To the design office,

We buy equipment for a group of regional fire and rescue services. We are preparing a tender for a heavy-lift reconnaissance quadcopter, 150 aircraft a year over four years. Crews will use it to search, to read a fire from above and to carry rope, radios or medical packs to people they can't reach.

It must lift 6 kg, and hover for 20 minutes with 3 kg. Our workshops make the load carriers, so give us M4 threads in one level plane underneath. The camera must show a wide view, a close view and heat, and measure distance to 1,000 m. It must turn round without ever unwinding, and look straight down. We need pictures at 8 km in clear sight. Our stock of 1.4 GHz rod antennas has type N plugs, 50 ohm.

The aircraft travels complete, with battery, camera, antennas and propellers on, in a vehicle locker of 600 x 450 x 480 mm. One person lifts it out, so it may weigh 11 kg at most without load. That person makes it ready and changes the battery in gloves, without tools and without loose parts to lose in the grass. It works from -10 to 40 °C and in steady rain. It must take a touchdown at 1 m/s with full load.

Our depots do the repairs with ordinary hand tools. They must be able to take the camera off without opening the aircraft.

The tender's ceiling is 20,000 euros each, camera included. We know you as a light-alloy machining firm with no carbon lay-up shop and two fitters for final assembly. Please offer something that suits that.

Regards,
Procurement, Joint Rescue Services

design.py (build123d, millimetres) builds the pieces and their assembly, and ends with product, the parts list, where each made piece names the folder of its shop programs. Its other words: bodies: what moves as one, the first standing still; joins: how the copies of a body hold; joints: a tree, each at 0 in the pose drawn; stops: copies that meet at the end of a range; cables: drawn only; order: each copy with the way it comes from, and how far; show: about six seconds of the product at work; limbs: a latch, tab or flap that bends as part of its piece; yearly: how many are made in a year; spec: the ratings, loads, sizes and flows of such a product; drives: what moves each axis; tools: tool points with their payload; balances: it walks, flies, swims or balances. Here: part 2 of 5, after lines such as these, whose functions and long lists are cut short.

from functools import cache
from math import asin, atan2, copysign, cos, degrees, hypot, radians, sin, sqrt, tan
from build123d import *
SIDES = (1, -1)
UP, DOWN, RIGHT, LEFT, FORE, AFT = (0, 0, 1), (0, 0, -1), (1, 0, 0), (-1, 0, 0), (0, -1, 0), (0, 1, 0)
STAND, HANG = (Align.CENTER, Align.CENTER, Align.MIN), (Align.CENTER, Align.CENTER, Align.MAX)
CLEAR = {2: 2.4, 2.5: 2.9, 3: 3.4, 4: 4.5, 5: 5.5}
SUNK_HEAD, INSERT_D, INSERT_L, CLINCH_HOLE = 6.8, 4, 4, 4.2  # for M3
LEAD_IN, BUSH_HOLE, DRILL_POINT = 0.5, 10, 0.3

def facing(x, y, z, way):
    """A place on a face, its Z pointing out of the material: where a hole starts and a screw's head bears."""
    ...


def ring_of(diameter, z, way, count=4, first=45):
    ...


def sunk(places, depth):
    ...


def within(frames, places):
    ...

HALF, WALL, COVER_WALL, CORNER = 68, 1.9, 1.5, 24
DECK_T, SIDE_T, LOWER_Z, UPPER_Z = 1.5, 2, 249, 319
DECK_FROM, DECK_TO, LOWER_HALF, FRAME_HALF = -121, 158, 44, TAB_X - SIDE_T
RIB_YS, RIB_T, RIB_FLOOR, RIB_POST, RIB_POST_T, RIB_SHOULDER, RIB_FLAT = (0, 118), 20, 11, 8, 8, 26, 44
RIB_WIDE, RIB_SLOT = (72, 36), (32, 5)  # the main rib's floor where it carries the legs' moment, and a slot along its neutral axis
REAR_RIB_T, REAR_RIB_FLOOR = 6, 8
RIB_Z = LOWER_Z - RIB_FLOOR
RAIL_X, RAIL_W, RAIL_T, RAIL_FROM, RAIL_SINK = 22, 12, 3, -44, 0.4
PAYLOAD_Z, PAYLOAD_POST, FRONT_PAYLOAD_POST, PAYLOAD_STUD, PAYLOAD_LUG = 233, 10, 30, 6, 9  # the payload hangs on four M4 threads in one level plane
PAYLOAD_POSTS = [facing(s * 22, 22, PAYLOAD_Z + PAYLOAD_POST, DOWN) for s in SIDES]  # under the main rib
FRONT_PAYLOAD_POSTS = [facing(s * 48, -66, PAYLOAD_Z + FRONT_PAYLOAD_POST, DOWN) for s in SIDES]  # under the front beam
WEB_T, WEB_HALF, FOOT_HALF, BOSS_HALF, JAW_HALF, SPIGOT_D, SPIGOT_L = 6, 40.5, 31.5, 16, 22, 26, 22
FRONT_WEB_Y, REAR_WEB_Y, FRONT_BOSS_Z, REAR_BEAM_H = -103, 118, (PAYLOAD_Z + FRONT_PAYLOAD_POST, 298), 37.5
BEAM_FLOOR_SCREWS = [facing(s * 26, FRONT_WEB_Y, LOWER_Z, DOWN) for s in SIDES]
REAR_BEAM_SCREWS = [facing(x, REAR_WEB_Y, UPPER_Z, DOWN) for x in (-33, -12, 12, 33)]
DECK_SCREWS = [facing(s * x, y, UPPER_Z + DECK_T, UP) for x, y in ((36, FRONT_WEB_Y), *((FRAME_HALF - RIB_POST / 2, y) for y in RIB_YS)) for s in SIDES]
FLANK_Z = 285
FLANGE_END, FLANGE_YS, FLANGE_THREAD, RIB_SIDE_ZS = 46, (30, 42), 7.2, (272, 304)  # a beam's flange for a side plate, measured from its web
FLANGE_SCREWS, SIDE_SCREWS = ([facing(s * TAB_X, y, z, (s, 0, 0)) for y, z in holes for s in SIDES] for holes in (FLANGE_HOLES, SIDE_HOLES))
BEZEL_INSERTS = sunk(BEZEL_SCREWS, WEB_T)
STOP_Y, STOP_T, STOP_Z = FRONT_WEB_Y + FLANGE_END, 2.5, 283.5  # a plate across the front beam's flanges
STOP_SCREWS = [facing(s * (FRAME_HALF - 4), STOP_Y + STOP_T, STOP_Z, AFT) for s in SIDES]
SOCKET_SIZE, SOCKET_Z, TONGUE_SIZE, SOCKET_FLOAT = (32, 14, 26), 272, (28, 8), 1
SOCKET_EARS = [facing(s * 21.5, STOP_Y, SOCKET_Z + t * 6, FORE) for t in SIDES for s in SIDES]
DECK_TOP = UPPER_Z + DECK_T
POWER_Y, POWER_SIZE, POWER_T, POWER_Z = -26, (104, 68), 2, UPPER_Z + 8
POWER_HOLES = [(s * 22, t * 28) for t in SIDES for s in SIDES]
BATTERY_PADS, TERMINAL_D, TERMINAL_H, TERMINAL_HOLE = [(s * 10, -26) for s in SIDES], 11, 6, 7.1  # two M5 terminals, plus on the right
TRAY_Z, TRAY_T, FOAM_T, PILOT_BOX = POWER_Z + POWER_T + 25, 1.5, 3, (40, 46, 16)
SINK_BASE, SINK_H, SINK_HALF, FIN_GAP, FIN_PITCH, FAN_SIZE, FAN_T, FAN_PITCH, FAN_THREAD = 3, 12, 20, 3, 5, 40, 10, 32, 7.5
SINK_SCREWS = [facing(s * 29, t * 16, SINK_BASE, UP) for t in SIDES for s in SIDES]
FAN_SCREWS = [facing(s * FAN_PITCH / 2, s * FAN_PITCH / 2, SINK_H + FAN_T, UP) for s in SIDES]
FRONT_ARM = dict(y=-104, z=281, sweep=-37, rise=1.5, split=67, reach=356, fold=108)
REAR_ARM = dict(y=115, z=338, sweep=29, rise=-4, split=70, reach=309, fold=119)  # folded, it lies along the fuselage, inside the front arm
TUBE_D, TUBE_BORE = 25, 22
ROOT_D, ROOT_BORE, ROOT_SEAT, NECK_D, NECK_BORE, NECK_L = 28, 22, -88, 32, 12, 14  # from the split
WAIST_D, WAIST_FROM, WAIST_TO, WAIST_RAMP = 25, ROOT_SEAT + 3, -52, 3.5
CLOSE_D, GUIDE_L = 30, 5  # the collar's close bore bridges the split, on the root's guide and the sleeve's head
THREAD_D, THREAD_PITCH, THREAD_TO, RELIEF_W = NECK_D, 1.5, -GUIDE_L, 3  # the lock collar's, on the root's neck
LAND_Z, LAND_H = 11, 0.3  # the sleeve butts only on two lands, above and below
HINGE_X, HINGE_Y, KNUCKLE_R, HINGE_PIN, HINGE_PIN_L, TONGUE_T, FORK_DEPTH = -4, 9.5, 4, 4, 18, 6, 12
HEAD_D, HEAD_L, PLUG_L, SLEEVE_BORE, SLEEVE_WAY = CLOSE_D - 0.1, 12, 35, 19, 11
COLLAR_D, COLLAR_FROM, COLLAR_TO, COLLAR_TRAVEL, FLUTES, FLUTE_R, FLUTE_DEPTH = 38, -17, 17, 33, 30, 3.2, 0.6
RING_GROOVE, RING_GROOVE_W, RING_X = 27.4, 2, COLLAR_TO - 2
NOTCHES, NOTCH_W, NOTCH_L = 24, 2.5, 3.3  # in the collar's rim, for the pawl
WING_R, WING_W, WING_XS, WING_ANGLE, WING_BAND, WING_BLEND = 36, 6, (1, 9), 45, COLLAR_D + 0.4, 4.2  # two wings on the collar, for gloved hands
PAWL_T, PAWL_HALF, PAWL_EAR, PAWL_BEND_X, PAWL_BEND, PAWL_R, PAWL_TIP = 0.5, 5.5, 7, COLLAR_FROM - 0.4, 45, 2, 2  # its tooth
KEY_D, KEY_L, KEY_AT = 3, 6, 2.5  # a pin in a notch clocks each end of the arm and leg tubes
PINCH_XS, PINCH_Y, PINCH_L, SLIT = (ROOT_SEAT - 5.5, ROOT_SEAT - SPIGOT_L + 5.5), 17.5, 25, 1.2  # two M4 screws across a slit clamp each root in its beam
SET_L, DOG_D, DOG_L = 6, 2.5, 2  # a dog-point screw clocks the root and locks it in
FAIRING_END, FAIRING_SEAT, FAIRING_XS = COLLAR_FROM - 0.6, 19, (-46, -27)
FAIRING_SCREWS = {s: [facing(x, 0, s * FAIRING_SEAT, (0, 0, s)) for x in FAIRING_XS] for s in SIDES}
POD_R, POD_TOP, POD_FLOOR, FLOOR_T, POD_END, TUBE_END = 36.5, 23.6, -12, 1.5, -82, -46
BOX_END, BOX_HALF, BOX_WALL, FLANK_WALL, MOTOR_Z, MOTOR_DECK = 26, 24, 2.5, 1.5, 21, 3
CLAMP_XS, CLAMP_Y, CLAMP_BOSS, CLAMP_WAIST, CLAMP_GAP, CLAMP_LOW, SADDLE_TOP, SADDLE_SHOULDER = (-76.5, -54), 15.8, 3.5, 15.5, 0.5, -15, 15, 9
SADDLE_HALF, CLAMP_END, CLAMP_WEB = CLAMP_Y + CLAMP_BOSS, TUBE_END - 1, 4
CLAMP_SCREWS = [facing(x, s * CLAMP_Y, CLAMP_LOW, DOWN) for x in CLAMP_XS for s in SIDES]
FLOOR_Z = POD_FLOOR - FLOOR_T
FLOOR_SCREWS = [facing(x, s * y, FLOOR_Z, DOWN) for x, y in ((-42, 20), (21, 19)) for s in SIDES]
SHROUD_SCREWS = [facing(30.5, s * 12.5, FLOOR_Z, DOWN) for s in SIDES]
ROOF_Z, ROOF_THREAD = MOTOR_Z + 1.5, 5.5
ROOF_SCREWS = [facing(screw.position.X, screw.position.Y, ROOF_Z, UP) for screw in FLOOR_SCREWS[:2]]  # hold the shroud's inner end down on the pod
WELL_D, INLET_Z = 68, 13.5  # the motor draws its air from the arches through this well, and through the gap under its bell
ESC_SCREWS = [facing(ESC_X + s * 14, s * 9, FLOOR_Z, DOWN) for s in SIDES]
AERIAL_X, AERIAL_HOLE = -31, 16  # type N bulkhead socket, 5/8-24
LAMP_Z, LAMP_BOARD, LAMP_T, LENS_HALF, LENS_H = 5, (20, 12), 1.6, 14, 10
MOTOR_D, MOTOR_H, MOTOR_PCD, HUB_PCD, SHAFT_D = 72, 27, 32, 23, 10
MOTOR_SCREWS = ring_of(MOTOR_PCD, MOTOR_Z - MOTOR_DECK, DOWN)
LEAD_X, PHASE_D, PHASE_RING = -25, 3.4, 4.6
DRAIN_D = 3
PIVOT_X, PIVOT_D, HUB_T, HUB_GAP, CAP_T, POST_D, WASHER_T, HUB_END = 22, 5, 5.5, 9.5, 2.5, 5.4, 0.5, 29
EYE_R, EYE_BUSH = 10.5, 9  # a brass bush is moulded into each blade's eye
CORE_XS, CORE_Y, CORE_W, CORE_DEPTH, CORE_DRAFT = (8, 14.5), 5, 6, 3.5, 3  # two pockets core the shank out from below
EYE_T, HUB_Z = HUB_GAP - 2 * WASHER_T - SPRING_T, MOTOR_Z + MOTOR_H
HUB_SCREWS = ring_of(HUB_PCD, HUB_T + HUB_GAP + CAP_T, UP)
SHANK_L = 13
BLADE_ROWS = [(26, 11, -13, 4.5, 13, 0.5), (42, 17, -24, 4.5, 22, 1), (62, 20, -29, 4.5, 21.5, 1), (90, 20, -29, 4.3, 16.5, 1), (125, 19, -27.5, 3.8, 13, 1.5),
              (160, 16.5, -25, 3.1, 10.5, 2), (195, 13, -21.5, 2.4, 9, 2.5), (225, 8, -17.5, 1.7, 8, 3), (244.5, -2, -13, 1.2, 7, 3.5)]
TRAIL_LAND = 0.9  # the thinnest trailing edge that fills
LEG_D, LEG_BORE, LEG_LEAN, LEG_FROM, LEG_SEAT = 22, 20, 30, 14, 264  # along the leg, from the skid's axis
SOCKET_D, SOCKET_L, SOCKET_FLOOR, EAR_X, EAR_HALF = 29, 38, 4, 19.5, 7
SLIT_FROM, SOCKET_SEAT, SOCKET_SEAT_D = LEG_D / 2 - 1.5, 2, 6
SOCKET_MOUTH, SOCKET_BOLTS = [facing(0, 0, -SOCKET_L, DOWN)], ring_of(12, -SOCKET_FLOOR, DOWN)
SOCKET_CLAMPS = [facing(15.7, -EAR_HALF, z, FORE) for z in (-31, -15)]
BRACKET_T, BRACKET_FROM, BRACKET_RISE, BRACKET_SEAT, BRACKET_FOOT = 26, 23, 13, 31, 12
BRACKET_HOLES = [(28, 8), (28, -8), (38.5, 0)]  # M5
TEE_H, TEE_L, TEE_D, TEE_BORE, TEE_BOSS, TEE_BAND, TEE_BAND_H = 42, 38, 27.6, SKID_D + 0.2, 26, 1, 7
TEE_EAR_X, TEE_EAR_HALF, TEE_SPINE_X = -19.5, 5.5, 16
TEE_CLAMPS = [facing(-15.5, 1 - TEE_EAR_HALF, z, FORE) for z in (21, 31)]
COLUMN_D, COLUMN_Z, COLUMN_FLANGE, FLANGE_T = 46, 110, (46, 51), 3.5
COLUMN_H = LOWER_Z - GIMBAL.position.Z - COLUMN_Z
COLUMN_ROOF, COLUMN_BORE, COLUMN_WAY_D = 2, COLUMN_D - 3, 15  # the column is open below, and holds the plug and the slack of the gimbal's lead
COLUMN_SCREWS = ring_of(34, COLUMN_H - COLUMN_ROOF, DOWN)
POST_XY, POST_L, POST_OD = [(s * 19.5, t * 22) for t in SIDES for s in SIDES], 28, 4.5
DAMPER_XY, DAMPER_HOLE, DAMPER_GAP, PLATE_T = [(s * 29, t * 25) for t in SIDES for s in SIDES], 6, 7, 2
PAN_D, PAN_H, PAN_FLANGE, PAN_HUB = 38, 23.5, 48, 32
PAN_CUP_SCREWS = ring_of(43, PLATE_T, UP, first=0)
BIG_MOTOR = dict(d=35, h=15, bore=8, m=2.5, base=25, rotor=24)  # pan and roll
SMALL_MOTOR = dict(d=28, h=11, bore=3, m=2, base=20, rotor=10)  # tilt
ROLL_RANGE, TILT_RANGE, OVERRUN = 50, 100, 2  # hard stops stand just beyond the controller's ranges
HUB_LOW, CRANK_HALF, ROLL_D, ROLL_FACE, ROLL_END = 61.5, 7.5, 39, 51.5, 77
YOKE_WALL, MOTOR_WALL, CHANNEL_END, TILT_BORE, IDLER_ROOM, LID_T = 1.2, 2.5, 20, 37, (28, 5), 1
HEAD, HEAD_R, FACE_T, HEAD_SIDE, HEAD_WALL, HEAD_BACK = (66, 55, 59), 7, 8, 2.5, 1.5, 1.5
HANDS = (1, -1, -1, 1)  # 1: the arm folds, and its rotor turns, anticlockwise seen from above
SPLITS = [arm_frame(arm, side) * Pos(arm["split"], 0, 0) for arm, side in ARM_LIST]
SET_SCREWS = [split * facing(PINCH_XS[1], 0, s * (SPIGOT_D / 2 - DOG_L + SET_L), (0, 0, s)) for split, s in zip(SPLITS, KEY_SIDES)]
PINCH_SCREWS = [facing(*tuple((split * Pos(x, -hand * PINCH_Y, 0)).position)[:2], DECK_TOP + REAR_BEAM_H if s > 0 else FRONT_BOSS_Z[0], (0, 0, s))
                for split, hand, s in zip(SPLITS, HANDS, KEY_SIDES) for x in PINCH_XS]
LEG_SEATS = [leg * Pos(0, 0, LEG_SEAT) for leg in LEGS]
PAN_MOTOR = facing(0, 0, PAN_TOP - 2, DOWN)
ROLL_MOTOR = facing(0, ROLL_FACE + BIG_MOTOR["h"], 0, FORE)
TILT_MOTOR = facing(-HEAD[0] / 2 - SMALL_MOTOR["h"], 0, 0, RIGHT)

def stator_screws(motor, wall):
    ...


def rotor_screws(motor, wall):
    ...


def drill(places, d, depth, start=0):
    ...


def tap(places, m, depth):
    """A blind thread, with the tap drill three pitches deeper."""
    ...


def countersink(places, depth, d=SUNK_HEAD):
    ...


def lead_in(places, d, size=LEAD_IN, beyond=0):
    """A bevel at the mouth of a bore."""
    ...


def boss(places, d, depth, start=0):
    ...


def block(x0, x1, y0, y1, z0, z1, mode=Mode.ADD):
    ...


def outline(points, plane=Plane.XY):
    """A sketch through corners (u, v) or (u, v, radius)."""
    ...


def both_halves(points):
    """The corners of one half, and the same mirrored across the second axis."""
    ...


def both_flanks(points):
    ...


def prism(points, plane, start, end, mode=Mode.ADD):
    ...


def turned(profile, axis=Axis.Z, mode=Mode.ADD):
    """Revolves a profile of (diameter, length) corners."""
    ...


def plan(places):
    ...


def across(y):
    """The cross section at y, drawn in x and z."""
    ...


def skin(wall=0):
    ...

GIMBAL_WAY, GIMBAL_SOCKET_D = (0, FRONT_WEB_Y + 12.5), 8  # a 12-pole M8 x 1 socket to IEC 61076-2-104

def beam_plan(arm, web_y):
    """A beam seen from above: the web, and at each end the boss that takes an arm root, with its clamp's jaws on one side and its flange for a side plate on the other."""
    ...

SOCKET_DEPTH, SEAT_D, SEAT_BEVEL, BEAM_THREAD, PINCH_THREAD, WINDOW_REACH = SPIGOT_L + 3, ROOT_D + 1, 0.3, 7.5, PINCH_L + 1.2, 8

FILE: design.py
def slit_frame(split):
    """Level, on a root's axis in the middle of its spigot: X runs along the arm."""
    (x, y, z), along = (split * Pos(ROOT_SEAT - SPIGOT_L / 2, 0, 0)).position, Plane(split).x_dir
    return Location(Plane((x, y, round(2 * z) / 2), x_dir=(along.X, along.Y, 0), z_dir=UP))


def jaw_depth(split, pinch):
    """From a pinch screw's head to the middle of its slit."""
    return abs(slit_frame(split).position.Z - pinch.position.Z)


def root_sockets(splits, hands, dogs, pinches):
    """Bores and seats for two arm roots, each slit to the beam's window, with the holes of their screws."""
    seats = [split * facing(ROOT_SEAT, 0, 0, RIGHT) for split in splits]
    drill(seats, SPIGOT_D, SOCKET_DEPTH)
    drill(seats, SEAT_D, 0, -4)
    lead_in(seats, SPIGOT_D, SEAT_BEVEL, beyond=2.6)
    drill(dogs, 4, SET_L, -2)
    tap(pinches, 4, PINCH_THREAD)
    drill(pinches, CLEAR[4], jaw_depth(splits[0], pinches[0]))
    with Locations(*[slit_frame(split) * Pos(0, -hand * JAW_HALF, 0) for split, hand in zip(splits, hands)]):
        Box(SPIGOT_L + 12, 2 * JAW_HALF, SLIT, mode=Mode.SUBTRACT)


FRONT_BEAM, REAR_BEAM = Pos(0, FRONT_WEB_Y, LOWER_Z + DECK_T), Pos(0, REAR_WEB_Y, DECK_TOP)
FRONT_BEAM_H = UPPER_Z - LOWER_Z - DECK_T
FRONT_BEAM_TAPS = within([FRONT_BEAM.inverse()], sunk(BEAM_FLOOR_SCREWS + DECK_SCREWS[:2], DECK_T))
BEZEL_HOLES = within([FRONT_BEAM.inverse()], [place * Rot(180, 0, 0) for place in BEZEL_INSERTS])
FRONT_FLANGE_TAPS, REAR_FLANGE_TAPS = within([FRONT_BEAM.inverse()], sunk(FLANGE_SCREWS[:8], SIDE_T)), within([REAR_BEAM.inverse()], sunk(FLANGE_SCREWS[8:], SIDE_T))
REAR_BEAM_TAPS = within([REAR_BEAM.inverse()], sunk(REAR_BEAM_SCREWS, DECK_T))
STOP_TAPS = within([FRONT_BEAM.inverse()], sunk(STOP_SCREWS, STOP_T))
FRONT_ROOTS, FRONT_SET_TAPS, FRONT_PINCHES = (within([FRONT_BEAM.inverse()], places) for places in (SPLITS[:2], SET_SCREWS[:2], PINCH_SCREWS[:4]))
REAR_ROOTS, REAR_SET_TAPS, REAR_PINCHES = (within([REAR_BEAM.inverse()], places) for places in (SPLITS[2:], SET_SCREWS[2:], PINCH_SCREWS[4:]))
FRONT_PAYLOAD_TAPS = within([FRONT_BEAM.inverse()], FRONT_PAYLOAD_POSTS)
BOSS_LOW, BOSS_HIGH = (z - FRONT_BEAM.position.Z for z in FRONT_BOSS_Z)
FRONT_WINDOW, REAR_WINDOW = ((42, 54, 8), FRONT_BEAM_H / 2), ((44, 21, 6), 21)


def beam_window(size, z):
    with BuildSketch(Plane.XZ) as window:
        with Locations((0, z)):
            RectangleRounded(*size)
    return window.sketch


def make_front_beam():
    with BuildPart() as beam:
        prism(beam_plan(FRONT_ARM, FRONT_WEB_Y), Plane.XY, BOSS_LOW, BOSS_HIGH)
        for half, low, high in ((FOOT_HALF, 0, BOSS_LOW), (WEB_HALF, BOSS_HIGH, FRONT_BEAM_H)):
            with BuildSketch(Plane.XY.offset(low)):
                RectangleRounded(2 * half, WEB_T, 1)
            extrude(amount=high - low)
        extrude(beam_window(*FRONT_WINDOW), WINDOW_REACH, both=True, mode=Mode.SUBTRACT)
        root_sockets(FRONT_ROOTS, HANDS[:2], FRONT_SET_TAPS, FRONT_PINCHES)
        tap(FRONT_BEAM_TAPS + STOP_TAPS, 3, BEAM_THREAD)
        tap(FRONT_FLANGE_TAPS + FRONT_PAYLOAD_TAPS, 4, FLANGE_THREAD)
        drill(BEZEL_HOLES, CLEAR[3], WEB_T)
    return beam.part


def make_rear_beam():
    with BuildPart() as beam:
        prism(beam_plan(REAR_ARM, REAR_WEB_Y), Plane.XY, 0, REAR_BEAM_H)
        extrude(beam_window(*REAR_WINDOW), WINDOW_REACH, both=True, mode=Mode.SUBTRACT)
        root_sockets(REAR_ROOTS, HANDS[2:], REAR_SET_TAPS, REAR_PINCHES)
        tap(REAR_BEAM_TAPS, 3, BEAM_THREAD)
        tap(REAR_FLANGE_TAPS, 4, FLANGE_THREAD)
    return beam.part


RIB_H, RIB_TOP_THREAD = UPPER_Z - RIB_Z, 7.5
RIB_TOP_TAPS = [facing(s * (FRAME_HALF - RIB_POST / 2), 0, RIB_H, UP) for s in SIDES]
RIB_SIDE_TAPS = [facing(s * FRAME_HALF, 0, z - RIB_Z, (s, 0, 0)) for s in SIDES for z in (FLANK_Z, *RIB_SIDE_ZS)]
RIB_RAIL_TAPS = [facing(s * RAIL_X, 0, RIB_FLOOR, UP) for s in SIDES]
RIB_PAYLOAD_TAPS = within([Pos(0, 0, -RIB_Z)], PAYLOAD_POSTS)
RIB_BRACKET_TAPS = [facing(s * x, y, 0, DOWN) for s in SIDES for x, y in BRACKET_HOLES]
RIB_KNEE = 16


def rib_frame(thickness, floor):
    inner, low = FRAME_HALF - RIB_POST, RIB_FLOOR - floor
    prism(both_halves([(RIB_FLAT + (FRAME_HALF - RIB_FLAT) * low / RIB_KNEE, low), (FRAME_HALF, RIB_KNEE, 6), (FRAME_HALF, RIB_H), (inner, RIB_H), (inner, RIB_FLOOR, 9)]),
          Plane.XZ, -thickness / 2, thickness / 2)


def rib_taps():
    tap(RIB_TOP_TAPS, 3, RIB_TOP_THREAD)
    drill(RIB_SIDE_TAPS, 3, RIB_POST)
    drill(RIB_RAIL_TAPS, 3, RIB_FLOOR)


def make_rib():
    with BuildPart() as rib:
        rib_frame(RIB_T, RIB_FLOOR)
        for s in SIDES:  # the posts are no thicker than they need be
            block(-HALF, HALF, s * RIB_POST_T / 2, s * RIB_T, RIB_SHOULDER, RIB_H, Mode.SUBTRACT)
        Box(*RIB_WIDE, RIB_FLOOR, align=STAND)
        for x, y, z in (place.position for place in RIB_PAYLOAD_TAPS):
            block(x - PAYLOAD_LUG / 2, x + PAYLOAD_LUG / 2, 0, y + PAYLOAD_LUG / 2, z, RIB_FLOOR)
        with BuildSketch(Plane.XZ):
            with Locations((0, RIB_FLOOR / 2)):
                SlotOverall(*RIB_SLOT)
        extrude(amount=RIB_WIDE[1], both=True, mode=Mode.SUBTRACT)
        rib_taps()
        drill(RIB_BRACKET_TAPS, 5, RIB_FLOOR)
        drill(RIB_PAYLOAD_TAPS, 4, PAYLOAD_STUD)
    return rib.part


def make_rear_rib():
    with BuildPart() as rib:
        rib_frame(REAR_RIB_T, REAR_RIB_FLOOR)
        rib_taps()
    return rib.part


STOP = Location(across(STOP_Y + STOP_T))
STOP_HOLES, STOP_THREADS = (within([STOP.inverse()], places) for places in (STOP_SCREWS, SOCKET_EARS))


def make_battery_stop():
    """Takes the pack's weight and the latch's push on its buffers, and carries the floating socket."""
    with BuildPart() as plate:
        prism(both_halves([(27, SOCKET_Z - 11, 3), (40, STOP_Z - 10, 8), (FRAME_HALF - 0.3, STOP_Z - 10, 2), (FRAME_HALF - 0.3, STOP_Z + 8, 2)]), Plane.XY, 0, STOP_T)
        with BuildSketch():
            with Locations((0, SOCKET_Z)):
                RectangleRounded(*(size + 2 * SOCKET_FLOAT for size in TONGUE_SIZE), 1)
        extrude(amount=STOP_T, mode=Mode.SUBTRACT)
        drill(STOP_HOLES, CLEAR[3], STOP_T)
        drill(STOP_THREADS, 3, STOP_T)
    return plate.part


RAIL_HOLES, RAIL_COUNTERSINK = [facing(0, y, RAIL_T, UP) for y in RIB_YS], SUNK_HEAD + 2 * RAIL_SINK


def make_rail():
    with BuildPart() as rail:
        prism(both_halves([(RAIL_W / 2, RAIL_FROM, 2), (RAIL_W / 2, DECK_TO, 5)]), Plane.XY, 0, RAIL_T)
        countersink(RAIL_HOLES, RAIL_T, RAIL_COUNTERSINK)
    return rail.part


def make_tray():
    with BuildPart() as tray:
        with BuildSketch():
            RectangleRounded(54, 66, 5)
            Circle(10, mode=Mode.SUBTRACT)
            with GridLocations(0, 54, 1, 2):
                SlotOverall(34, 7, mode=Mode.SUBTRACT)
            with Locations(*POWER_HOLES):
                Circle(CLEAR[3] / 2, mode=Mode.SUBTRACT)
        extrude(amount=TRAY_T)
    return tray.part


def make_damping_pad():
    with BuildPart() as pad:
        with BuildSketch():
            RectangleRounded(PILOT_BOX[0] - 2, PILOT_BOX[1] - 2, 3)
            Circle(10, mode=Mode.SUBTRACT)
        extrude(amount=FOAM_T)
    return pad.part


def make_power_board():
    with BuildPart() as board:
        with BuildSketch():
            RectangleRounded(*POWER_SIZE, 3)
            with Locations(*POWER_HOLES):
                Circle(1.6, mode=Mode.SUBTRACT)
            with Locations(*BATTERY_PADS):
                Circle(TERMINAL_HOLE / 2, mode=Mode.SUBTRACT)
        extrude(amount=POWER_T)
    return board.part


def make_lamp_board():
    with BuildPart() as board:
        with BuildSketch():
            RectangleRounded(*LAMP_BOARD, 1)
        extrude(amount=LAMP_T)
    return board.part


FIN_SLOTS = [k * FIN_PITCH for k in range(-2, 3)]


def make_heat_sink():
    with BuildPart() as sink:
        with BuildSketch():
            RectangleRounded(66, 2 * SINK_HALF, 3)
        extrude(amount=SINK_BASE)
        block(-SINK_HALF, SINK_HALF, -SINK_HALF, SINK_HALF, 0, SINK_H)
        for x in FIN_SLOTS:
            block(x - FIN_GAP / 2, x + FIN_GAP / 2, -SINK_HALF, SINK_HALF, SINK_BASE, SINK_H, Mode.SUBTRACT)
        drill(SINK_SCREWS, CLEAR[3], SINK_BASE)
        tap(sunk(FAN_SCREWS, FAN_T), 3, FAN_THREAD)
    return sink.part


# ---------------------------------------------------------------- folding arms
ROOT_END = ROOT_SEAT - SPIGOT_L
ROOT_SHANK = [(SPIGOT_D - 1.2, ROOT_END), (SPIGOT_D - 0.04, ROOT_END + 1), (SPIGOT_D - 0.04, ROOT_SEAT), (ROOT_D, ROOT_SEAT), (ROOT_D, FAIRING_END)]
ROOT_WAIST = [(ROOT_D, WAIST_FROM), (WAIST_D, WAIST_FROM + WAIST_RAMP), (WAIST_D, WAIST_TO - WAIST_RAMP), (ROOT_D, WAIST_TO)]
ROOT_NOSE = [(CLOSE_D - 0.9, 0), (CLOSE_D - 0.08, -0.4), (CLOSE_D - 0.08, -GUIDE_L), (NECK_D, -GUIDE_L - 1), (NECK_D, FAIRING_END)]
ROOT_BORE_END, ROOT_FLAT, FORK_W = -15.5, HINGE_Y + KNUCKLE_R, TONGUE_T + 0.1
DOG_HOLES, DOG_HOLE_D = [facing(PINCH_XS[1], 0, s * SPIGOT_D / 2, (0, 0, s)) for s in SIDES], DOG_D + 0.1  # on both sides, as the roots go in either way up
HINGE_HOLE, KEY_HOLE, MOUTH_BEVEL = [facing(HINGE_X, HINGE_Y, NECK_D / 2, UP)], KEY_D - 0.02, 1
PIN_STEPS = [(HINGE_PIN + 0.5, (NECK_D - HINGE_PIN_L) / 2), (HINGE_PIN, (NECK_D + HINGE_PIN_L) / 2), (HINGE_PIN - 0.5, NECK_D)]  # guide, seat, and the ledge that the pin stops on
FAIRING_TAPS = sunk(FAIRING_SCREWS[1] + FAIRING_SCREWS[-1], FAIRING_SEAT - ROOT_D / 2)


def make_arm_root():
    with BuildPart() as root:
        turned([(ROOT_BORE, ROOT_END), *ROOT_SHANK, *ROOT_NOSE[::-1], (NECK_BORE, 0), (NECK_BORE, ROOT_BORE_END + DRILL_POINT * (ROOT_BORE - NECK_BORE)), (ROOT_BORE, ROOT_BORE_END)], Axis.X)
        # the side on which the arm folds: a round knuckle, and a flat that stops it
        prism([(1, HINGE_Y - 1), (0, HINGE_Y - 1), (0, ROOT_FLAT, KNUCKLE_R), (-NECK_L, ROOT_FLAT), (-NECK_L, 20), (1, 20)], Plane.XY, -20, 20, Mode.SUBTRACT)
        turned(ROOT_WAIST, Axis.X, Mode.SUBTRACT)
        block(-LAND_H, 1, -20, 20, -LAND_Z, LAND_Z, Mode.SUBTRACT)
        mouth = FORK_W / 2 + LEAD_IN  # the fork, with a lead-in for the tongue
        prism(both_flanks([(-FORK_DEPTH, FORK_W / 2), (-LAND_H - LEAD_IN, FORK_W / 2), (-LAND_H, mouth)]), Plane.XZ, -20, 0, Mode.SUBTRACT)
        lead_in([facing(0, 0, 0, RIGHT)], NECK_BORE, MOUTH_BEVEL)  # the cables bend over this edge
        for d, depth in PIN_STEPS:
            drill(HINGE_HOLE, d, depth)
        drill(DOG_HOLES, DOG_HOLE_D, 3)
        drill(FAIRING_TAPS, 3, 6)
    return root.part


# the arm's cables in the root's bore: diameter, colour, and where each lies round the axis
LANES = [(3.4, "red silicone", 315), (3.4, "black silicone", 225), (2.2, "grey plastic", 45), (2.2, "black plastic", 135)]
GRIP_T, GRIP_RING = 3, 10


def make_cable_grip():
    """A rubber disc, squeezed in the root's inner end: it holds the cables, so that a fold never pulls on their plugs. They are laid in through its slits."""
    with BuildPart() as grip:
        with BuildSketch():
            Circle(ROOT_BORE / 2 + 0.5)
            for d, _, angle in LANES:
                with PolarLocations(GRIP_RING / 2, 1, angle):
                    Circle(d / 2, mode=Mode.SUBTRACT)
                    Rectangle(ROOT_BORE / 2, 0.4, align=(Align.MIN, Align.CENTER), mode=Mode.SUBTRACT)
        extrude(amount=GRIP_T)
    return grip.part


LIP_BORE = TUBE_D + 0.3
SHOULDER = [(HEAD_D - 2 * LEAD_IN, HEAD_L), (HEAD_D, HEAD_L - LEAD_IN)]  # square: the collar's lip bears on it
SLEEVE_PLUG = [(TUBE_BORE - 1.4, HEAD_L + PLUG_L), (TUBE_BORE - 0.2, HEAD_L + PLUG_L - 1), (TUBE_BORE - 0.2, HEAD_L), *SHOULDER]
SLEEVE_FROM, SLEEVE_BORE_END, TONGUE_R, TONGUE_HOLE = HINGE_X - KNUCKLE_R - 0.5, 7, KNUCKLE_R - 0.1, HINGE_PIN  # the spring pin is tight in the tongue too: about 0.5 N m of friction
SLEEVE_KEY = facing(HEAD_L + KEY_AT, 0, TUBE_D / 2 - 0.3, UP)


def sleeve_profiles(arm):
    """Seen along the pin: the face that carries the open arm, with the bevel that stops the fold; and the tongue."""
    past = radians(arm["fold"] - 90)
    crease = HINGE_Y - KNUCKLE_R * tan(past / 2)
    bevel_end = ((HEAD_D / 2 + 1 - crease) * tan(past), HEAD_D / 2 + 1)
    return ([(0, -20), (0, crease), bevel_end, (50, bevel_end[1]), (50, -20)],
            [(1, 0), (0, 0), (0, HINGE_Y - TONGUE_R, 3.2), (HINGE_X - TONGUE_R, HINGE_Y - TONGUE_R, 3.8), (HINGE_X - TONGUE_R, HINGE_Y + TONGUE_R - 0.6, 3.7), bevel_end, (bevel_end[0] + 1, 0)])


def hinge_sleeve(arm):
    butt, tongue = sleeve_profiles(arm)
    with BuildPart() as keep:
        prism(butt, Plane.XY, -20, 20)
        prism(tongue, Plane.XY, -TONGUE_T / 2, TONGUE_T / 2)
    with BuildPart() as sleeve:
        turned([(SLEEVE_BORE, HEAD_L + PLUG_L), *SLEEVE_PLUG, (HEAD_D, SLEEVE_FROM), (SLEEVE_WAY, SLEEVE_FROM),
                (SLEEVE_WAY, SLEEVE_BORE_END - DRILL_POINT * (SLEEVE_BORE - SLEEVE_WAY)), (SLEEVE_BORE, SLEEVE_BORE_END)], Axis.X)
        add(keep.part, mode=Mode.INTERSECT)
        drill(HINGE_HOLE, TONGUE_HOLE, NECK_D)
        drill([SLEEVE_KEY], KEY_HOLE, KEY_L + 2)
    return sleeve.part


def make_hinge_sleeve():
    return hinge_sleeve(FRONT_ARM)


def make_rear_hinge_sleeve():
    return hinge_sleeve(REAR_ARM)


COLLAR_WAIST = COLLAR_D - 2 * FLUTE_DEPTH - 0.4
COLLAR_OUTSIDE = [(COLLAR_WAIST - 2, COLLAR_FROM), (COLLAR_WAIST, COLLAR_FROM + 1), (COLLAR_WAIST, COLLAR_FROM + 3), (COLLAR_D, COLLAR_FROM + 3.8),
                  (COLLAR_D, COLLAR_TO - 7), (COLLAR_WAIST - 1, COLLAR_TO - 2.5), (COLLAR_WAIST - 5, COLLAR_TO)]
COLLAR_BORE, RELIEF_D = round(THREAD_D - 1.0825 * THREAD_PITCH, 1), THREAD_D + 0.2
COLLAR_MOUTH = (THREAD_D + 2 * LEAD_IN, COLLAR_FROM)
COLLAR_SEAT = [(COLLAR_BORE, THREAD_TO), (CLOSE_D, THREAD_TO + LEAD_IN), (CLOSE_D, HEAD_L), (LIP_BORE, HEAD_L)]


def wing_plan():
    """The collar's wings, and the band that they stand on, seen along the arm."""
    with BuildSketch() as wings:
        Circle(WING_BAND / 2)
        SlotOverall(2 * WING_R, WING_W, rotation=WING_ANGLE)
        fillet(wings.vertices().filter_by(lambda v: abs(v.Y) > 1 and hypot(v.X, v.Y) < WING_BAND / 2 + 0.01), WING_BLEND)
        Circle(COLLAR_D / 2 - 2, mode=Mode.SUBTRACT)
    return wings.sketch


def make_lock_collar():
    """It screws onto the root, and its lip pulls the sleeve against the root's lands: about 1,450 N for 5 N m, which keeps them shut to 15 N m. Beyond that its close bore
    carries the arm across the split. The thread is hard anodised and greased."""
    with BuildPart() as collar:
        turned([*COLLAR_OUTSIDE, (LIP_BORE, COLLAR_TO), *COLLAR_SEAT[::-1], (THREAD_D, THREAD_TO), (THREAD_D, COLLAR_FROM + LEAD_IN), COLLAR_MOUTH], Axis.X)
        drill([facing(THREAD_TO, 0, 0, LEFT)], RELIEF_D, RELIEF_W)
        drill([facing(RING_X + RING_GROOVE_W / 2, 0, 0, RIGHT)], RING_GROOVE, RING_GROOVE_W)
        with BuildSketch(Plane.YZ.offset(COLLAR_FROM)):
            with PolarLocations(COLLAR_D / 2 - FLUTE_DEPTH + FLUTE_R, FLUTES):
                Circle(FLUTE_R)
        extrude(amount=COLLAR_TO - COLLAR_FROM, mode=Mode.SUBTRACT)
        extrude(Plane.YZ.offset(WING_XS[0]) * wing_plan(), WING_XS[1] - WING_XS[0], dir=RIGHT)
        with BuildSketch(Plane.YZ.offset(COLLAR_FROM)):
            with PolarLocations(COLLAR_WAIST / 2, NOTCHES):
                Rectangle(8, NOTCH_W)
        extrude(amount=NOTCH_L, mode=Mode.SUBTRACT)
    return collar.part


PAWL_FROM, TOOTH_FACE, TOOTH_BACK = FAIRING_XS[0] - 4, 0.15 - NOTCH_W / 2, 2.4
PAWL_TOOTH = [(0, TOOTH_FACE), (PAWL_TIP, TOOTH_FACE), (PAWL_TIP, TOOTH_FACE + 0.6), (0, TOOTH_BACK)]  # from the end of the bend: one flank is square, the other a ramp
PAWL_SCREW = sunk(FAIRING_SCREWS[-1][:1], -PAWL_T)


def pawl_plan():
    """A leaf with two ears for the fingers, up to the bend. The head of the fairing's second screw guides it in a slot."""
    ear = [(PAWL_FROM, PAWL_HALF, 3), (PAWL_BEND_X - 6.5, PAWL_HALF, 1), (PAWL_BEND_X - 5, PAWL_EAR, 1), (PAWL_BEND_X - 1, PAWL_EAR, 1)]
    neck = [(PAWL_BEND_X - 1, TOOTH_BACK, 0.5), (PAWL_BEND_X, TOOTH_BACK), (PAWL_BEND_X, TOOTH_FACE), (PAWL_BEND_X - 1, TOOTH_FACE, 0.5)]
    with BuildSketch() as sketch:
        add(outline(ear + neck + both_flanks(ear)[len(ear):]))
        with Locations((FAIRING_XS[0], 0)):
            Circle(CLEAR[3] / 2, mode=Mode.SUBTRACT)
        with Locations((FAIRING_XS[1], 0)):
            SlotOverall(7, 6, mode=Mode.SUBTRACT)
    return sketch.sketch


def make_pawl():
    """It clicks over the collar's notches while that is tightened, and bars it from running back until it is lifted by its ears."""
    bend = Axis((PAWL_BEND_X, 0, PAWL_R - FAIRING_SEAT), FORE)
    with BuildPart() as pawl:
        extrude(Pos(0, 0, -FAIRING_SEAT) * pawl_plan(), PAWL_T, dir=DOWN)
        revolve(pawl.faces().sort_by(Axis.X)[-1], bend, PAWL_BEND)
        tooth = extrude(Pos(PAWL_BEND_X, 0, -FAIRING_SEAT) * outline(PAWL_TOOTH), PAWL_T, dir=DOWN, mode=Mode.PRIVATE)
        add(tooth.rotate(bend, PAWL_BEND))
    return pawl.part


def fairing_finish(split, screws):
    """Trims a fairing to the fuselage, bores it for the root and seats its screws."""
    add(split.inverse() * skin(-0.3), mode=Mode.SUBTRACT)
    boss(screws, 7.5, 3)
    drill([facing(0, 0, 0, RIGHT)], ROOT_D + 0.4, 120)
    lead_in([facing(FAIRING_END, 0, 0, RIGHT)], ROOT_D + 0.4)
    drill(screws, 6.4, 0, -8)
    block(PAWL_FROM - 0.5, FAIRING_END, -PAWL_EAR, PAWL_EAR, -FAIRING_SEAT, -30, Mode.SUBTRACT)  # the pawl's seat
    drill(screws, CLEAR[3], 6)

@cache
def make_front_fairing_right():
    with BuildPart() as rim:  # where it meets the fuselage
        turned([(0, -92), (50, -92), (44, -48), (0, -48)], Axis.X)
        add(SPLITS[0].inverse() * skin(-2), mode=Mode.INTERSECT)
    with BuildPart() as fairing:
        with BuildSketch(Plane.XZ):
            with BuildLine():
                Polyline((FAIRING_END, 17), (FAIRING_END, 0), (-92, 0), (-92, 23.5), (-82, 23.5))
                ThreePointArc((-82, 23.5), (-49, 18.8), (FAIRING_END, 17))
            make_face()
        revolve(axis=Axis.X)
        add(rim.part)
        turned([(0, FAIRING_END), (35, FAIRING_END), (36, FAIRING_END - 0.5), (36, FAIRING_END - 2), (33, FAIRING_END - 3.5), (0, FAIRING_END - 3.5)], Axis.X)  # a ring behind the collar
        for s in SIDES:  # a rib along each flank
            with Locations(Location((-40, s * 17.2, 0), (0, 0, -s * 3))):
                with Locations(Rot(0, 90, 0)):
                    Cylinder(3, 34)
                with Locations((-17, 0, 0), (17, 0, 0)):
                    Sphere(2.95)
        turned([(0, -93), (43, -93), (33, -53), (0, -53)], Axis.X, Mode.SUBTRACT)  # hollow toward the fuselage
        fairing_finish(SPLITS[0], FAIRING_SCREWS[1] + FAIRING_SCREWS[-1])
    return fairing.part


def make_front_fairing_left():
    with BuildPart() as fairing:
        mirror(make_front_fairing_right(), Plane.XZ)
    return fairing.part


@cache
def make_rear_fairing_right():
    def facets(x, w, h, cut):
        return outline(both_halves([(w / 2 - cut, -h / 2), (w / 2, cut - h / 2), (w / 2, h / 2 - cut), (w / 2 - cut, h / 2)]), Plane.YZ.offset(x))

    with BuildPart() as fairing:
        loft([facets(-86, 42, 56, 9), facets(-62, 37, 44, 8), facets(-30, 32.5, 33, 7)], ruled=True)
        extrude(facets(-30, 31.5, 31.5, 7), 3, dir=RIGHT)
        extrude(facets(-28, 35, 35, 6), FAIRING_END + 28, dir=RIGHT)
        block(-23, FAIRING_END, -5, 5, 12, 19.5)  # a tab on top
        loft([facets(-86, 38, 52, 7.8), facets(-62, 33, 40, 6.8), facets(-52, 31.5, 36.5, 6.2)], ruled=True, mode=Mode.SUBTRACT)
        fairing_finish(SPLITS[2], FAIRING_SCREWS[-1])
    return fairing.part


def make_rear_fairing_left():
    with BuildPart() as fairing:
        mirror(make_rear_fairing_right(), Plane.XZ)
    return fairing.part


# ---------------------------------------------------------------- motor pods
def saddle_plan(end=TUBE_END, *corner, waist=True):
    """Either half of the tube's clamp seen from above, with a waist between its screws."""
    with BuildSketch() as sketch:
        add(outline(both_flanks([(POD_END, SADDLE_HALF, 2), (end, SADDLE_HALF, *corner)])))
        if waist:
            with Locations(*[(sum(CLAMP_XS) / 2, s * (CLAMP_WAIST + 5)) for s in SIDES]):
                RectangleRounded(15, 10, 4.2, mode=Mode.SUBTRACT)
    return sketch.sketch


def box_plan(grow=0):
    return both_flanks([(TUBE_END - grow, BOX_HALF + grow, 2 + grow), (BOX_END + grow, BOX_HALF + grow, 7 + grow)])


SADDLE = [facing(POD_END, 0, 0, LEFT)]
WAY_D, LAMP_WAY_D, FLOOR_THREAD = 18, 5, 7.5
LAMP_WAY, LEAD_WAY, POD_KEY = [facing(BOX_END, 0, LAMP_Z + 1, RIGHT)], [facing(LEAD_X, 0, MOTOR_Z, UP)], facing(TUBE_END - KEY_AT, 0, SADDLE_TOP, UP)


def make_pod_body():
    inner = BOX_HALF - FLANK_WALL
    with BuildPart() as pod:
        prism(box_plan(), Plane.XY, POD_FLOOR, MOTOR_Z)
        extrude(Pos(0, 0, CLAMP_GAP) * saddle_plan(), SADDLE_SHOULDER - CLAMP_GAP, dir=UP)
        prism(both_flanks([(POD_END, 11), (TUBE_END, 11, 4.2), (TUBE_END, 17), (TUBE_END + 1, 17)]), Plane.XY, CLAMP_GAP, SADDLE_TOP)
        # the speed controller's room, with a post for a screw in each corner
        prism(both_flanks([(TUBE_END + BOX_WALL, 17, 4.2), (-39, 17), (-39, inner, 4.2), (18, inner, 4.2), (18, 16), (BOX_END - FLANK_WALL, 16, 4.2)]),
              Plane.XY, POD_FLOOR, MOTOR_Z - MOTOR_DECK, Mode.SUBTRACT)
        drill(SADDLE, TUBE_D, TUBE_END - POD_END)
        drill(SADDLE, WAY_D, TUBE_END - POD_END + BOX_WALL + 1)
        drill(sunk(CLAMP_SCREWS, CLAMP_GAP - CLAMP_LOW), 3, SADDLE_SHOULDER)
        tap(sunk(FLOOR_SCREWS, FLOOR_T), 2.5, FLOOR_THREAD)
        tap(sunk(ROOF_SCREWS, ROOF_Z - MOTOR_Z), 2.5, ROOF_THREAD)
        drill(MOTOR_SCREWS, CLEAR[4], MOTOR_DECK)
        drill([POD_KEY], KEY_HOLE, KEY_L)
        drill(LEAD_WAY, BUSH_HOLE, MOTOR_DECK)
        drill(LAMP_WAY, LAMP_WAY_D, BOX_WALL + 1)
    return pod.part


def make_pod_clamp():
    with BuildPart() as clamp:
        extrude(Pos(0, 0, CLAMP_LOW) * saddle_plan(CLAMP_END, 2), -CLAMP_GAP - CLAMP_LOW, dir=UP)
        extrude(Pos(0, 0, CLAMP_LOW) * saddle_plan(CLAMP_END, 2, waist=False), CLAMP_WEB, dir=UP)
        drill(SADDLE, TUBE_D, TUBE_END - POD_END)
        drill(CLAMP_SCREWS, CLEAR[3], -CLAMP_LOW)
    return clamp.part


def pod_floor(aerial):
    with BuildPart() as floor:
        prism(both_flanks([(TUBE_END, BOX_HALF + 2, 5), (24, BOX_HALF + 2, 10), (35, 12, 6)]), Plane.XY, FLOOR_Z, POD_FLOOR)
        drill(FLOOR_SCREWS + ESC_SCREWS, CLEAR[2.5], FLOOR_T)
        drill(SHROUD_SCREWS, 2.6, FLOOR_T)
        drill([facing(0, s * 19, FLOOR_Z, DOWN) for s in SIDES], DRAIN_D, FLOOR_T)
        if aerial:
            drill([facing(AERIAL_X, 0, FLOOR_Z, DOWN)], AERIAL_HOLE + 0.2, FLOOR_T)
    return floor.part


def make_front_pod_floor():
    return pod_floor(True)


def make_rear_pod_floor():
    return pod_floor(False)


def lens_shape(inset):
    with BuildSketch(Plane.YZ.offset(28)) as sketch:
        with Locations((0, LAMP_Z)):
            RectangleRounded(2 * (LENS_HALF - inset), LENS_H - 2 * inset, 3 - inset)
    return sketch.sketch


SHROUD_SEAM = -61


def make_pod_shroud():
    room, tail, flank = SADDLE_HALF + 0.3, SADDLE_HALF + 3.3, BOX_HALF + 1.8

    def roof(x, half, top, cut):
        return outline(both_halves([(half, POD_FLOOR), (half, top - cut, 3), (half - cut, top, 4)]), Plane.YZ.offset(x))

    with BuildPart() as scoop:  # the arch in each flank, with the frame that stands in it
        loft([outline([(-39, -20), (-34, 17, 14), (19, 17, 12), (22, -20)], Plane.XZ.offset(flank)),
              outline([(-50, -20), (-37, 20.5, 22), (20, 20.5, 18), (34, -20)], Plane.XZ.offset(POD_R + 1))])
        with BuildSketch(Plane.XY.offset(INLET_Z)):  # the way up into the motor's well
            Circle(WELL_D / 2)
            split(bisect_by=Plane.XZ.offset(flank))
        extrude(amount=POD_TOP - INLET_Z)
        prism([(-29, POD_FLOOR), (-28, 13, 6), (11, 13, 6), (13, POD_FLOOR)], Plane.XZ, flank, flank + 4.5, Mode.SUBTRACT)
        prism([(-25, -9, 2), (-24.5, 10, 3.5), (7.5, 10, 3.5), (9, -9, 2)], Plane.XZ, BOX_HALF - 1, flank + 5)
        prism([(-77, -13), (-77, 8, 2), (-54, 8, 2), (-51, -13)], Plane.XZ, 17, POD_R)  # window on the clamp
    with BuildPart() as shroud:
        turned([(0, POD_FLOOR), (2 * POD_R - 6, POD_FLOOR), (2 * POD_R, POD_FLOOR + 5), (2 * POD_R, POD_TOP - 0.6), (2 * POD_R - 1.2, POD_TOP), (0, POD_TOP)])
        loft([roof(POD_END, tail, 17.5, 6.5), roof(-54, tail, 18, 6.5), roof(-47, flank + 0.5, POD_TOP - 1, 3.2), roof(-18, 30, POD_TOP - 0.2, 4)], ruled=True)
        boss(sunk(SHROUD_SCREWS, FLOOR_T), 6, 7)
        prism([(POD_R - 1.1, -6), (POD_R - 0.2, -6), (POD_R + 2, POD_FLOOR - 4), (POD_R + 0.8, POD_FLOOR - 4), (POD_R - 1.1, POD_FLOOR)], Plane.XZ, -3, 3)  # a spur under the lamp
        with BuildSketch(Plane.YZ.offset(SHROUD_SEAM)):  # a seam over the clamp's roof
            with Locations((0, 23)):
                Rectangle(2 * tail, 26)
            add(outline(both_halves([(tail - 0.5, POD_FLOOR), (tail - 0.5, 11.2, 2.5), (tail - 6.7, 17.4, 3.5)])), mode=Mode.SUBTRACT)
        extrude(amount=0.6, mode=Mode.SUBTRACT)
        for s in SIDES:  # and one along each side of its end
            block(POD_END, -77, s * (tail - 0.5), s * (tail + 1), 1, 1.6, Mode.SUBTRACT)
        prism(box_plan(0.3), Plane.XY, POD_FLOOR - 1, MOTOR_Z, Mode.SUBTRACT)
        prism(both_halves([(room, POD_FLOOR - 1), (room, SADDLE_SHOULDER + 0.6), (11.6, SADDLE_TOP + 0.4)]), Plane.YZ, POD_END - 1, TUBE_END, Mode.SUBTRACT)
        block(TUBE_END - 4.5, TUBE_END, -16, 16, POD_FLOOR - 1, SADDLE_TOP + 0.4, Mode.SUBTRACT)
        drill([facing(0, 0, POD_TOP, UP)], WELL_D, POD_TOP - MOTOR_Z)
        drill(ROOF_SCREWS, CLEAR[2.5], ROOF_Z - MOTOR_Z)
        drill(ROOF_SCREWS, 5.2, 0, -2)
        add(scoop.part, mode=Mode.SUBTRACT)
        add(mirror(scoop.part, Plane.XZ, mode=Mode.PRIVATE), mode=Mode.SUBTRACT)
        block(BOX_END, 33, -8, 8, POD_FLOOR - 1, 18, Mode.SUBTRACT)  # the lamp's room
        block(BOX_END, 28.4, -LAMP_BOARD[0] / 2 - 0.5, LAMP_BOARD[0] / 2 + 0.5, POD_FLOOR - 1, 12, Mode.SUBTRACT)
        extrude(lens_shape(0), 10, dir=RIGHT, mode=Mode.SUBTRACT)
        drill(sunk(SHROUD_SCREWS, FLOOR_T), 1.7, 7)
    return shroud.part


def make_lamp_lens():
    with BuildPart() as lens:
        extrude(lens_shape(0.25), 10, dir=RIGHT)
        Cylinder(POD_R, 40, mode=Mode.INTERSECT)
        block(27, 33, -LENS_HALF + 3, LENS_HALF - 3, -5, 15, Mode.SUBTRACT)
    return lens.part


# ---------------------------------------------------------------- propellers
def hub_plan():
    with BuildSketch() as sketch:
        Polygon(*both_flanks([(-HUB_END, 5.5), (-9, 12.5), (9, 12.5), (HUB_END, 5.5)]), align=None)
        fillet(sketch.vertices(), 5)
    return sketch.sketch


HUB_PIVOTS, HUB_HOLE, PIVOT_HOLE_D = [facing(s * PIVOT_X, 0, HUB_T, UP) for s in SIDES], 3.2, PIVOT_D + 0.05


def make_hub():
    with BuildPart() as hub:
        extrude(hub_plan(), HUB_T, dir=UP)
        boss(sunk(HUB_SCREWS, CAP_T), POST_D, HUB_GAP)  # posts: they space the cap and stop the blades
        drill(HUB_SCREWS, HUB_HOLE, HUB_T + HUB_GAP + CAP_T)
        drill(HUB_PIVOTS, 4, HUB_T)
        Hole(SHAFT_D / 2)
        lead_in([facing(0, 0, 0, DOWN)], SHAFT_D)
    return hub.part


def make_hub_cap():
    with BuildPart() as cap:
        extrude(hub_plan(), CAP_T, dir=UP)
        drill(HUB_SCREWS, HUB_HOLE, HUB_T + HUB_GAP + CAP_T)
        drill(HUB_PIVOTS, PIVOT_HOLE_D, HUB_T)
        Hole(SHAFT_D / 2)
    return cap.part


SECTION = ((0, 0, 0), (0.04, 0.54, 0.2), (0.12, 0.84, 0.55), (0.28, 1, 0.98), (0.62, 0.64, 0.84), (1, 0, 0))  # place along the chord, thickness, camber
CAMBER = 0.025


def camber_line(row):
    """The middle of a station from its leading to its trailing edge: (y, z) each."""
    x, lead, trail, _, angle, lift = row
    rise = CAMBER * (lead - trail) if x > SHANK_L else 0
    return [(y := lead + (trail - lead) * u, lift + y * tan(radians(angle)) + rise * camber) for u, _, camber in SECTION]


def aerofoil(row):
    """A station with a round nose and a thin, rounded trailing edge; the shank's is square."""
    x, thick, middle = row[0], row[3], camber_line(row)
    lands = [TRAIL_LAND * u if x > SHANK_L else thick for u, _, _ in SECTION]

    def surface(way):
        return [(y, z + way / 2 * (land + (thick - land) * full)) for (y, z), land, (_, full, _) in zip(middle, lands, SECTION)][x > SHANK_L:]

    with BuildLine(mode=Mode.PRIVATE):
        back, face = Spline(*surface(1)), Spline(*surface(-1)[::-1])
        trail = ThreePointArc(back @ 1, (middle[-1][0] - TRAIL_LAND / 3, middle[-1][1]), face @ 0) if x > SHANK_L else Line(back @ 1, face @ 0)
        nose = Spline(face @ 1, middle[0], back @ 0, tangents=(face % 1, (0, 1), back % 0)) if x > SHANK_L else Line(face @ 1, back @ 0)
    return Plane.YZ.offset(x) * Face(Wire([back, trail, face, nose]))


SHANK_ROW = (SHANK_L, EYE_R, -EYE_R, EYE_T, 0, 0)


@cache
def make_blade_ccw():
    """At 5,900 rpm it pulls about 1,600 N."""
    with BuildPart() as blade:
        with BuildSketch():
            Circle(EYE_R)
            with Locations((SHANK_L / 2, 0)):
                Rectangle(SHANK_L, 2 * EYE_R)
        extrude(amount=EYE_T / 2, both=True)
        loft([aerofoil(SHANK_ROW), aerofoil(BLADE_ROWS[0])])
        loft([aerofoil(row) for row in BLADE_ROWS])
        Hole(EYE_BUSH / 2)
        with BuildSketch(Plane.XY.offset(-EYE_T / 2)):
            with Locations(*[(sum(CORE_XS) / 2, s * CORE_Y) for s in SIDES]):
                SlotCenterToCenter(CORE_XS[1] - CORE_XS[0], CORE_W)
        extrude(amount=CORE_DEPTH, taper=CORE_DRAFT, mode=Mode.SUBTRACT)
    return blade.part


def make_blade_cw():
    with BuildPart() as blade:
        mirror(make_blade_ccw(), Plane.XZ)
    return blade.part


# ---------------------------------------------------------------- landing gear
LEG_SEAT_IN_BRACKET = Pos(0, 0, -RIB_Z) * LEG_SEATS[0]
BRACKET_BOLTS = [facing(x, y, -BRACKET_FOOT, DOWN) for x, y in BRACKET_HOLES]
BRACKET_TAPS, BRACKET_THREAD = within([LEG_SEAT_IN_BRACKET], sunk(SOCKET_BOLTS, SOCKET_FLOOR)), 7.2


def make_leg_bracket():
    heel, toe, top = ((LEG_SEAT_IN_BRACKET * Pos(x, 0, z)).position for x, z in ((-BRACKET_SEAT / 2, 0), (BRACKET_SEAT / 2, 0), (BRACKET_SEAT / 2, BRACKET_RISE)))
    with BuildPart() as bracket:
        prism([(BRACKET_FROM, 0), (BRACKET_FROM, -BRACKET_FOOT, 2), (RIB_FLAT + 5, -BRACKET_FOOT, 6), (heel.X, heel.Z), (toe.X, toe.Z), (top.X, top.Z, 2), (FRAME_HALF + 0.8, top.Z),
               (FRAME_HALF + 0.8, RIB_KNEE, 5.5), (RIB_FLAT + 0.8, 0, 5.5)], Plane.XZ, -BRACKET_T / 2, BRACKET_T / 2)
        drill(BRACKET_BOLTS, CLEAR[5], BRACKET_FOOT)
        tap(BRACKET_TAPS, 4, BRACKET_THREAD)
    return bracket.part


SOCKET_KEY = facing(-SOCKET_D / 2, 0, -SOCKET_FLOOR - KEY_AT, LEFT)


def socket_plan():
    with BuildSketch() as section:
        Circle(SOCKET_D / 2)
        with Locations((EAR_X / 2, 0)):
            Rectangle(EAR_X, 2 * EAR_HALF)
        fillet(section.vertices().group_by(Axis.X)[-1], 2)
        fillet(section.vertices().filter_by(lambda v: 10 < v.X < SOCKET_D / 2), 5.2)
    return section.sketch


def make_leg_socket():
    with BuildPart() as socket:
        extrude(socket_plan(), SOCKET_L, dir=DOWN)
        drill(SOCKET_MOUTH, LEG_D, SOCKET_L - SOCKET_FLOOR)
        lead_in(SOCKET_MOUTH, LEG_D)
        block(SLIT_FROM, EAR_X, -SLIT / 2, SLIT / 2, -SOCKET_L, 0, Mode.SUBTRACT)
        drill(SOCKET_BOLTS, CLEAR[4], SOCKET_FLOOR)
        drill(sunk(SOCKET_CLAMPS, SOCKET_SEAT), SOCKET_SEAT_D, 0, -9)
        drill(SOCKET_CLAMPS, CLEAR[3], EAR_HALF)
        drill(SOCKET_CLAMPS, 3, 2 * EAR_HALF + 2)
        drill([SOCKET_KEY], KEY_HOLE, KEY_L)
    return socket.part


TEE_MOUTH, TEE_SKID, TEE_KEY = [facing(0, 0, TEE_H, UP)], [facing(0, -TEE_L / 2, 0, FORE)], facing(TEE_SPINE_X, 0, LEG_FROM + KEY_AT, RIGHT)
TEE_WAY, TEE_BLEND, TEE_SKID_BEVEL = LEG_D - 4, 8.2, 0.3


def tee_plan(grow=0):
    """The leg's boss, with a spine outboard and the clamp's ears inboard."""
    with BuildSketch() as section:
        Circle(TEE_BOSS / 2 + grow)
        add(outline(both_flanks([(TEE_EAR_X - grow, TEE_EAR_HALF + grow, 1), (0, TEE_EAR_HALF + grow)])))
        add(outline(both_flanks([(0, 3), (8, 9.5 + grow), (TEE_SPINE_X + grow, 2 + grow, 1.5)])))
        fillet(section.vertices().filter_by(lambda v: abs(hypot(v.X, v.Y) - TEE_BOSS / 2 - grow) < 0.01 and v.X < 0), TEE_BLEND - grow)
    return section.sketch


def tee_side():
    """Seen along the skid: the ears and the spine run down into the sleeve."""
    with BuildSketch(Plane.XZ) as side:
        Circle(TEE_D / 2)
        Polygon((TEE_EAR_X - 2, TEE_H), (TEE_EAR_X - 2, 19), (-TEE_BOSS / 2, 2), (TEE_BOSS / 2, 0), (TEE_SPINE_X + 2, 13), (TEE_SPINE_X + 2, TEE_H), align=None)
    return side.sketch


def make_tee():
    with BuildPart() as tee:
        extrude(tee_plan(), TEE_H, dir=UP)
        extrude(Pos(0, 0, TEE_H) * tee_plan(TEE_BAND), TEE_BAND_H, dir=DOWN)
        extrude(tee_side(), TEE_L, both=True, mode=Mode.INTERSECT)
        Cylinder(TEE_D / 2, TEE_L, rotation=(90, 0, 0))
        drill(TEE_SKID, TEE_BORE, TEE_L)
        lead_in(TEE_SKID, TEE_BORE, TEE_SKID_BEVEL)
        drill(TEE_MOUTH, LEG_D, TEE_H - LEG_FROM)
        drill(TEE_MOUTH, TEE_WAY, TEE_H)
        lead_in(TEE_MOUTH, LEG_D)
        block(TEE_EAR_X - 2, -SLIT_FROM, -SLIT / 2, SLIT / 2, -TEE_D / 2, TEE_H, Mode.SUBTRACT)
        drill(TEE_CLAMPS, SOCKET_SEAT_D, 0, -9)
        drill(TEE_CLAMPS, CLEAR[3], TEE_EAR_HALF - 1)
        drill(TEE_CLAMPS, 3, 2 * TEE_EAR_HALF + 3)
        drill([TEE_KEY], KEY_HOLE, KEY_L)
    return tee.part


# ---------------------------------------------------------------- gimbal
POST_TAPS, COLUMN_WAY = [facing(x, y, 0, DOWN) for x, y in POST_XY], [facing(0, GIMBAL_WAY[1] - FRONT_WEB_Y, COLUMN_H - COLUMN_ROOF, DOWN)]


def make_column():
    with BuildPart() as column:
        with BuildSketch():
            RectangleRounded(*COLUMN_FLANGE, 3.5)
        extrude(amount=FLANGE_T)
        Cylinder(COLUMN_D / 2, COLUMN_H, align=STAND)
        drill([facing(0, 0, 0, DOWN)], COLUMN_BORE, COLUMN_H - COLUMN_ROOF)
        drill(COLUMN_SCREWS, CLEAR[3], COLUMN_ROOF)
        drill(POST_TAPS, 2.5, FLANGE_T)
        drill(COLUMN_WAY, COLUMN_WAY_D, COLUMN_ROOF)
    return column.part


def damper_plate(hole, screws, d, key_holes=()):
    x, y = DAMPER_XY[0]
    with BuildPart() as plate:
        with BuildSketch():
            RectangleRounded(2 * x + 11, 2 * y + 11, 5.5)
            with Locations(*[(s * (x + 21), 0) for s in SIDES]):
                Circle(23, mode=Mode.SUBTRACT)
            Circle(hole / 2, mode=Mode.SUBTRACT)
            with Locations(*DAMPER_XY):
                Circle(DAMPER_HOLE / 2, mode=Mode.SUBTRACT)
            with Locations(*screws):
                Circle(d / 2, mode=Mode.SUBTRACT)
        extrude(amount=PLATE_T)
        if key_holes:
            drill([facing(x, y, 0, DOWN) for x, y in key_holes], 5.5, PLATE_T)
    return plate.part


def make_fixed_plate():
    return damper_plate(PAN_D + 4, POST_XY, CLEAR[2.5])


def make_floating_plate():
    return damper_plate(PAN_HUB + 2, plan(PAN_CUP_SCREWS), 2, key_holes=POST_XY)


PAN_CUP_OUTSIDE = [(PAN_D - 1, PAN_H), (PAN_D, PAN_H - 0.5), (PAN_D, PLATE_T), (PAN_FLANGE, PLATE_T), (PAN_FLANGE, 0)]
PAN_CUP_BORE, PAN_CUP_ROOF, PAN_WAY = BIG_MOTOR["d"] + 1, PAN_H - 2, 8
PAN_CUP_INSIDE = [(PAN_CUP_BORE + 2 * LEAD_IN, 0), (PAN_CUP_BORE, LEAD_IN), (PAN_CUP_BORE, PAN_CUP_ROOF)]
PAN_STATOR_HOLES, PAN_LEAD_HOLE, PAN_LEAD_D = ring_of(BIG_MOTOR["base"], PAN_H, UP), [facing(0, 9, PAN_H, UP)], 6


def make_pan_cup():
    with BuildPart() as cup:
        turned([(PAN_WAY, PAN_H), *PAN_CUP_OUTSIDE, *PAN_CUP_INSIDE, (PAN_WAY, PAN_CUP_ROOF)])
        drill(PAN_CUP_SCREWS, CLEAR[2], PLATE_T)
        drill(PAN_STATOR_HOLES, CLEAR[2.5], 2)
        drill(PAN_LEAD_HOLE, PAN_LEAD_D, 2)  # for the pan motor's plug
    return cup.part


PAN_ROTOR_SCREWS = within([PAN_MOTOR], rotor_screws(BIG_MOTOR, MOTOR_WALL))
ROLL_STATOR_SCREWS = within([ROLL_MOTOR], stator_screws(BIG_MOTOR, MOTOR_WALL))
ROLL_ROTOR_SCREWS = within([ROLL_MOTOR], rotor_screws(BIG_MOTOR, MOTOR_WALL))
TILT_STATOR_SCREWS = within([TILT_MOTOR], stator_screws(SMALL_MOTOR, 1.5))
TILT_ROTOR_SCREWS = within([TILT_MOTOR], rotor_screws(SMALL_MOTOR, HEAD_SIDE))
ROLL_PEG, TILT_PEG = facing(BIG_MOTOR["d"] / 2 + 1.7, ROLL_FACE + KEY_L / 2, 0, AFT), facing(HEAD[0] / 2 + KEY_L / 2, -14.5, 0, RIGHT)  # pins that meet the stops
ROLL_MOUTH, ROLL_BORE, ROLL_SEAT, ROLL_BACK = ROLL_FACE + 1, BIG_MOTOR["d"] + 1.2, ROLL_MOTOR.position.Y, ROLL_MOTOR.position.Y + MOTOR_WALL
ROLL_STOP, ROLL_NOTCH_END, ROLL_WAY_D, SCREW_WAY_D = ROLL_RANGE + OVERRUN + degrees(asin(KEY_D / 2 / ROLL_PEG.position.X)), ROLL_PEG.position.Y + 0.5, 9, 5.2
TILT_STOP_Y, TILT_NOTCH_END = TILT_PEG.position.Y * cos(radians(TILT_RANGE + OVERRUN)) + KEY_D / 2, TILT_PEG.position.X + 0.5
HUB_FLOOR, HUB_WELL, HUB_WELL_W, HUB_WELL_L, ROLL_WALL, ROLL_CHANNEL, BLEND = HUB_LOW + 1.5, HUB_LOW - 1.5, 8, 8, 1.5, ROLL_WAY_D + 0.2, 4.2


def fan_shape(half, inner, outer, plane):
    """A ring's sector that reaches so many degrees each way from the plane's X."""
    with BuildSketch(plane) as sketch:
        with BuildLine():
            near, far = (CenterArc((0, 0), r, -half, 2 * half) for r in (inner, outer))
            Line(near @ 0, far @ 0)
            Line(near @ 1, far @ 1)
        make_face()
    return sketch.sketch
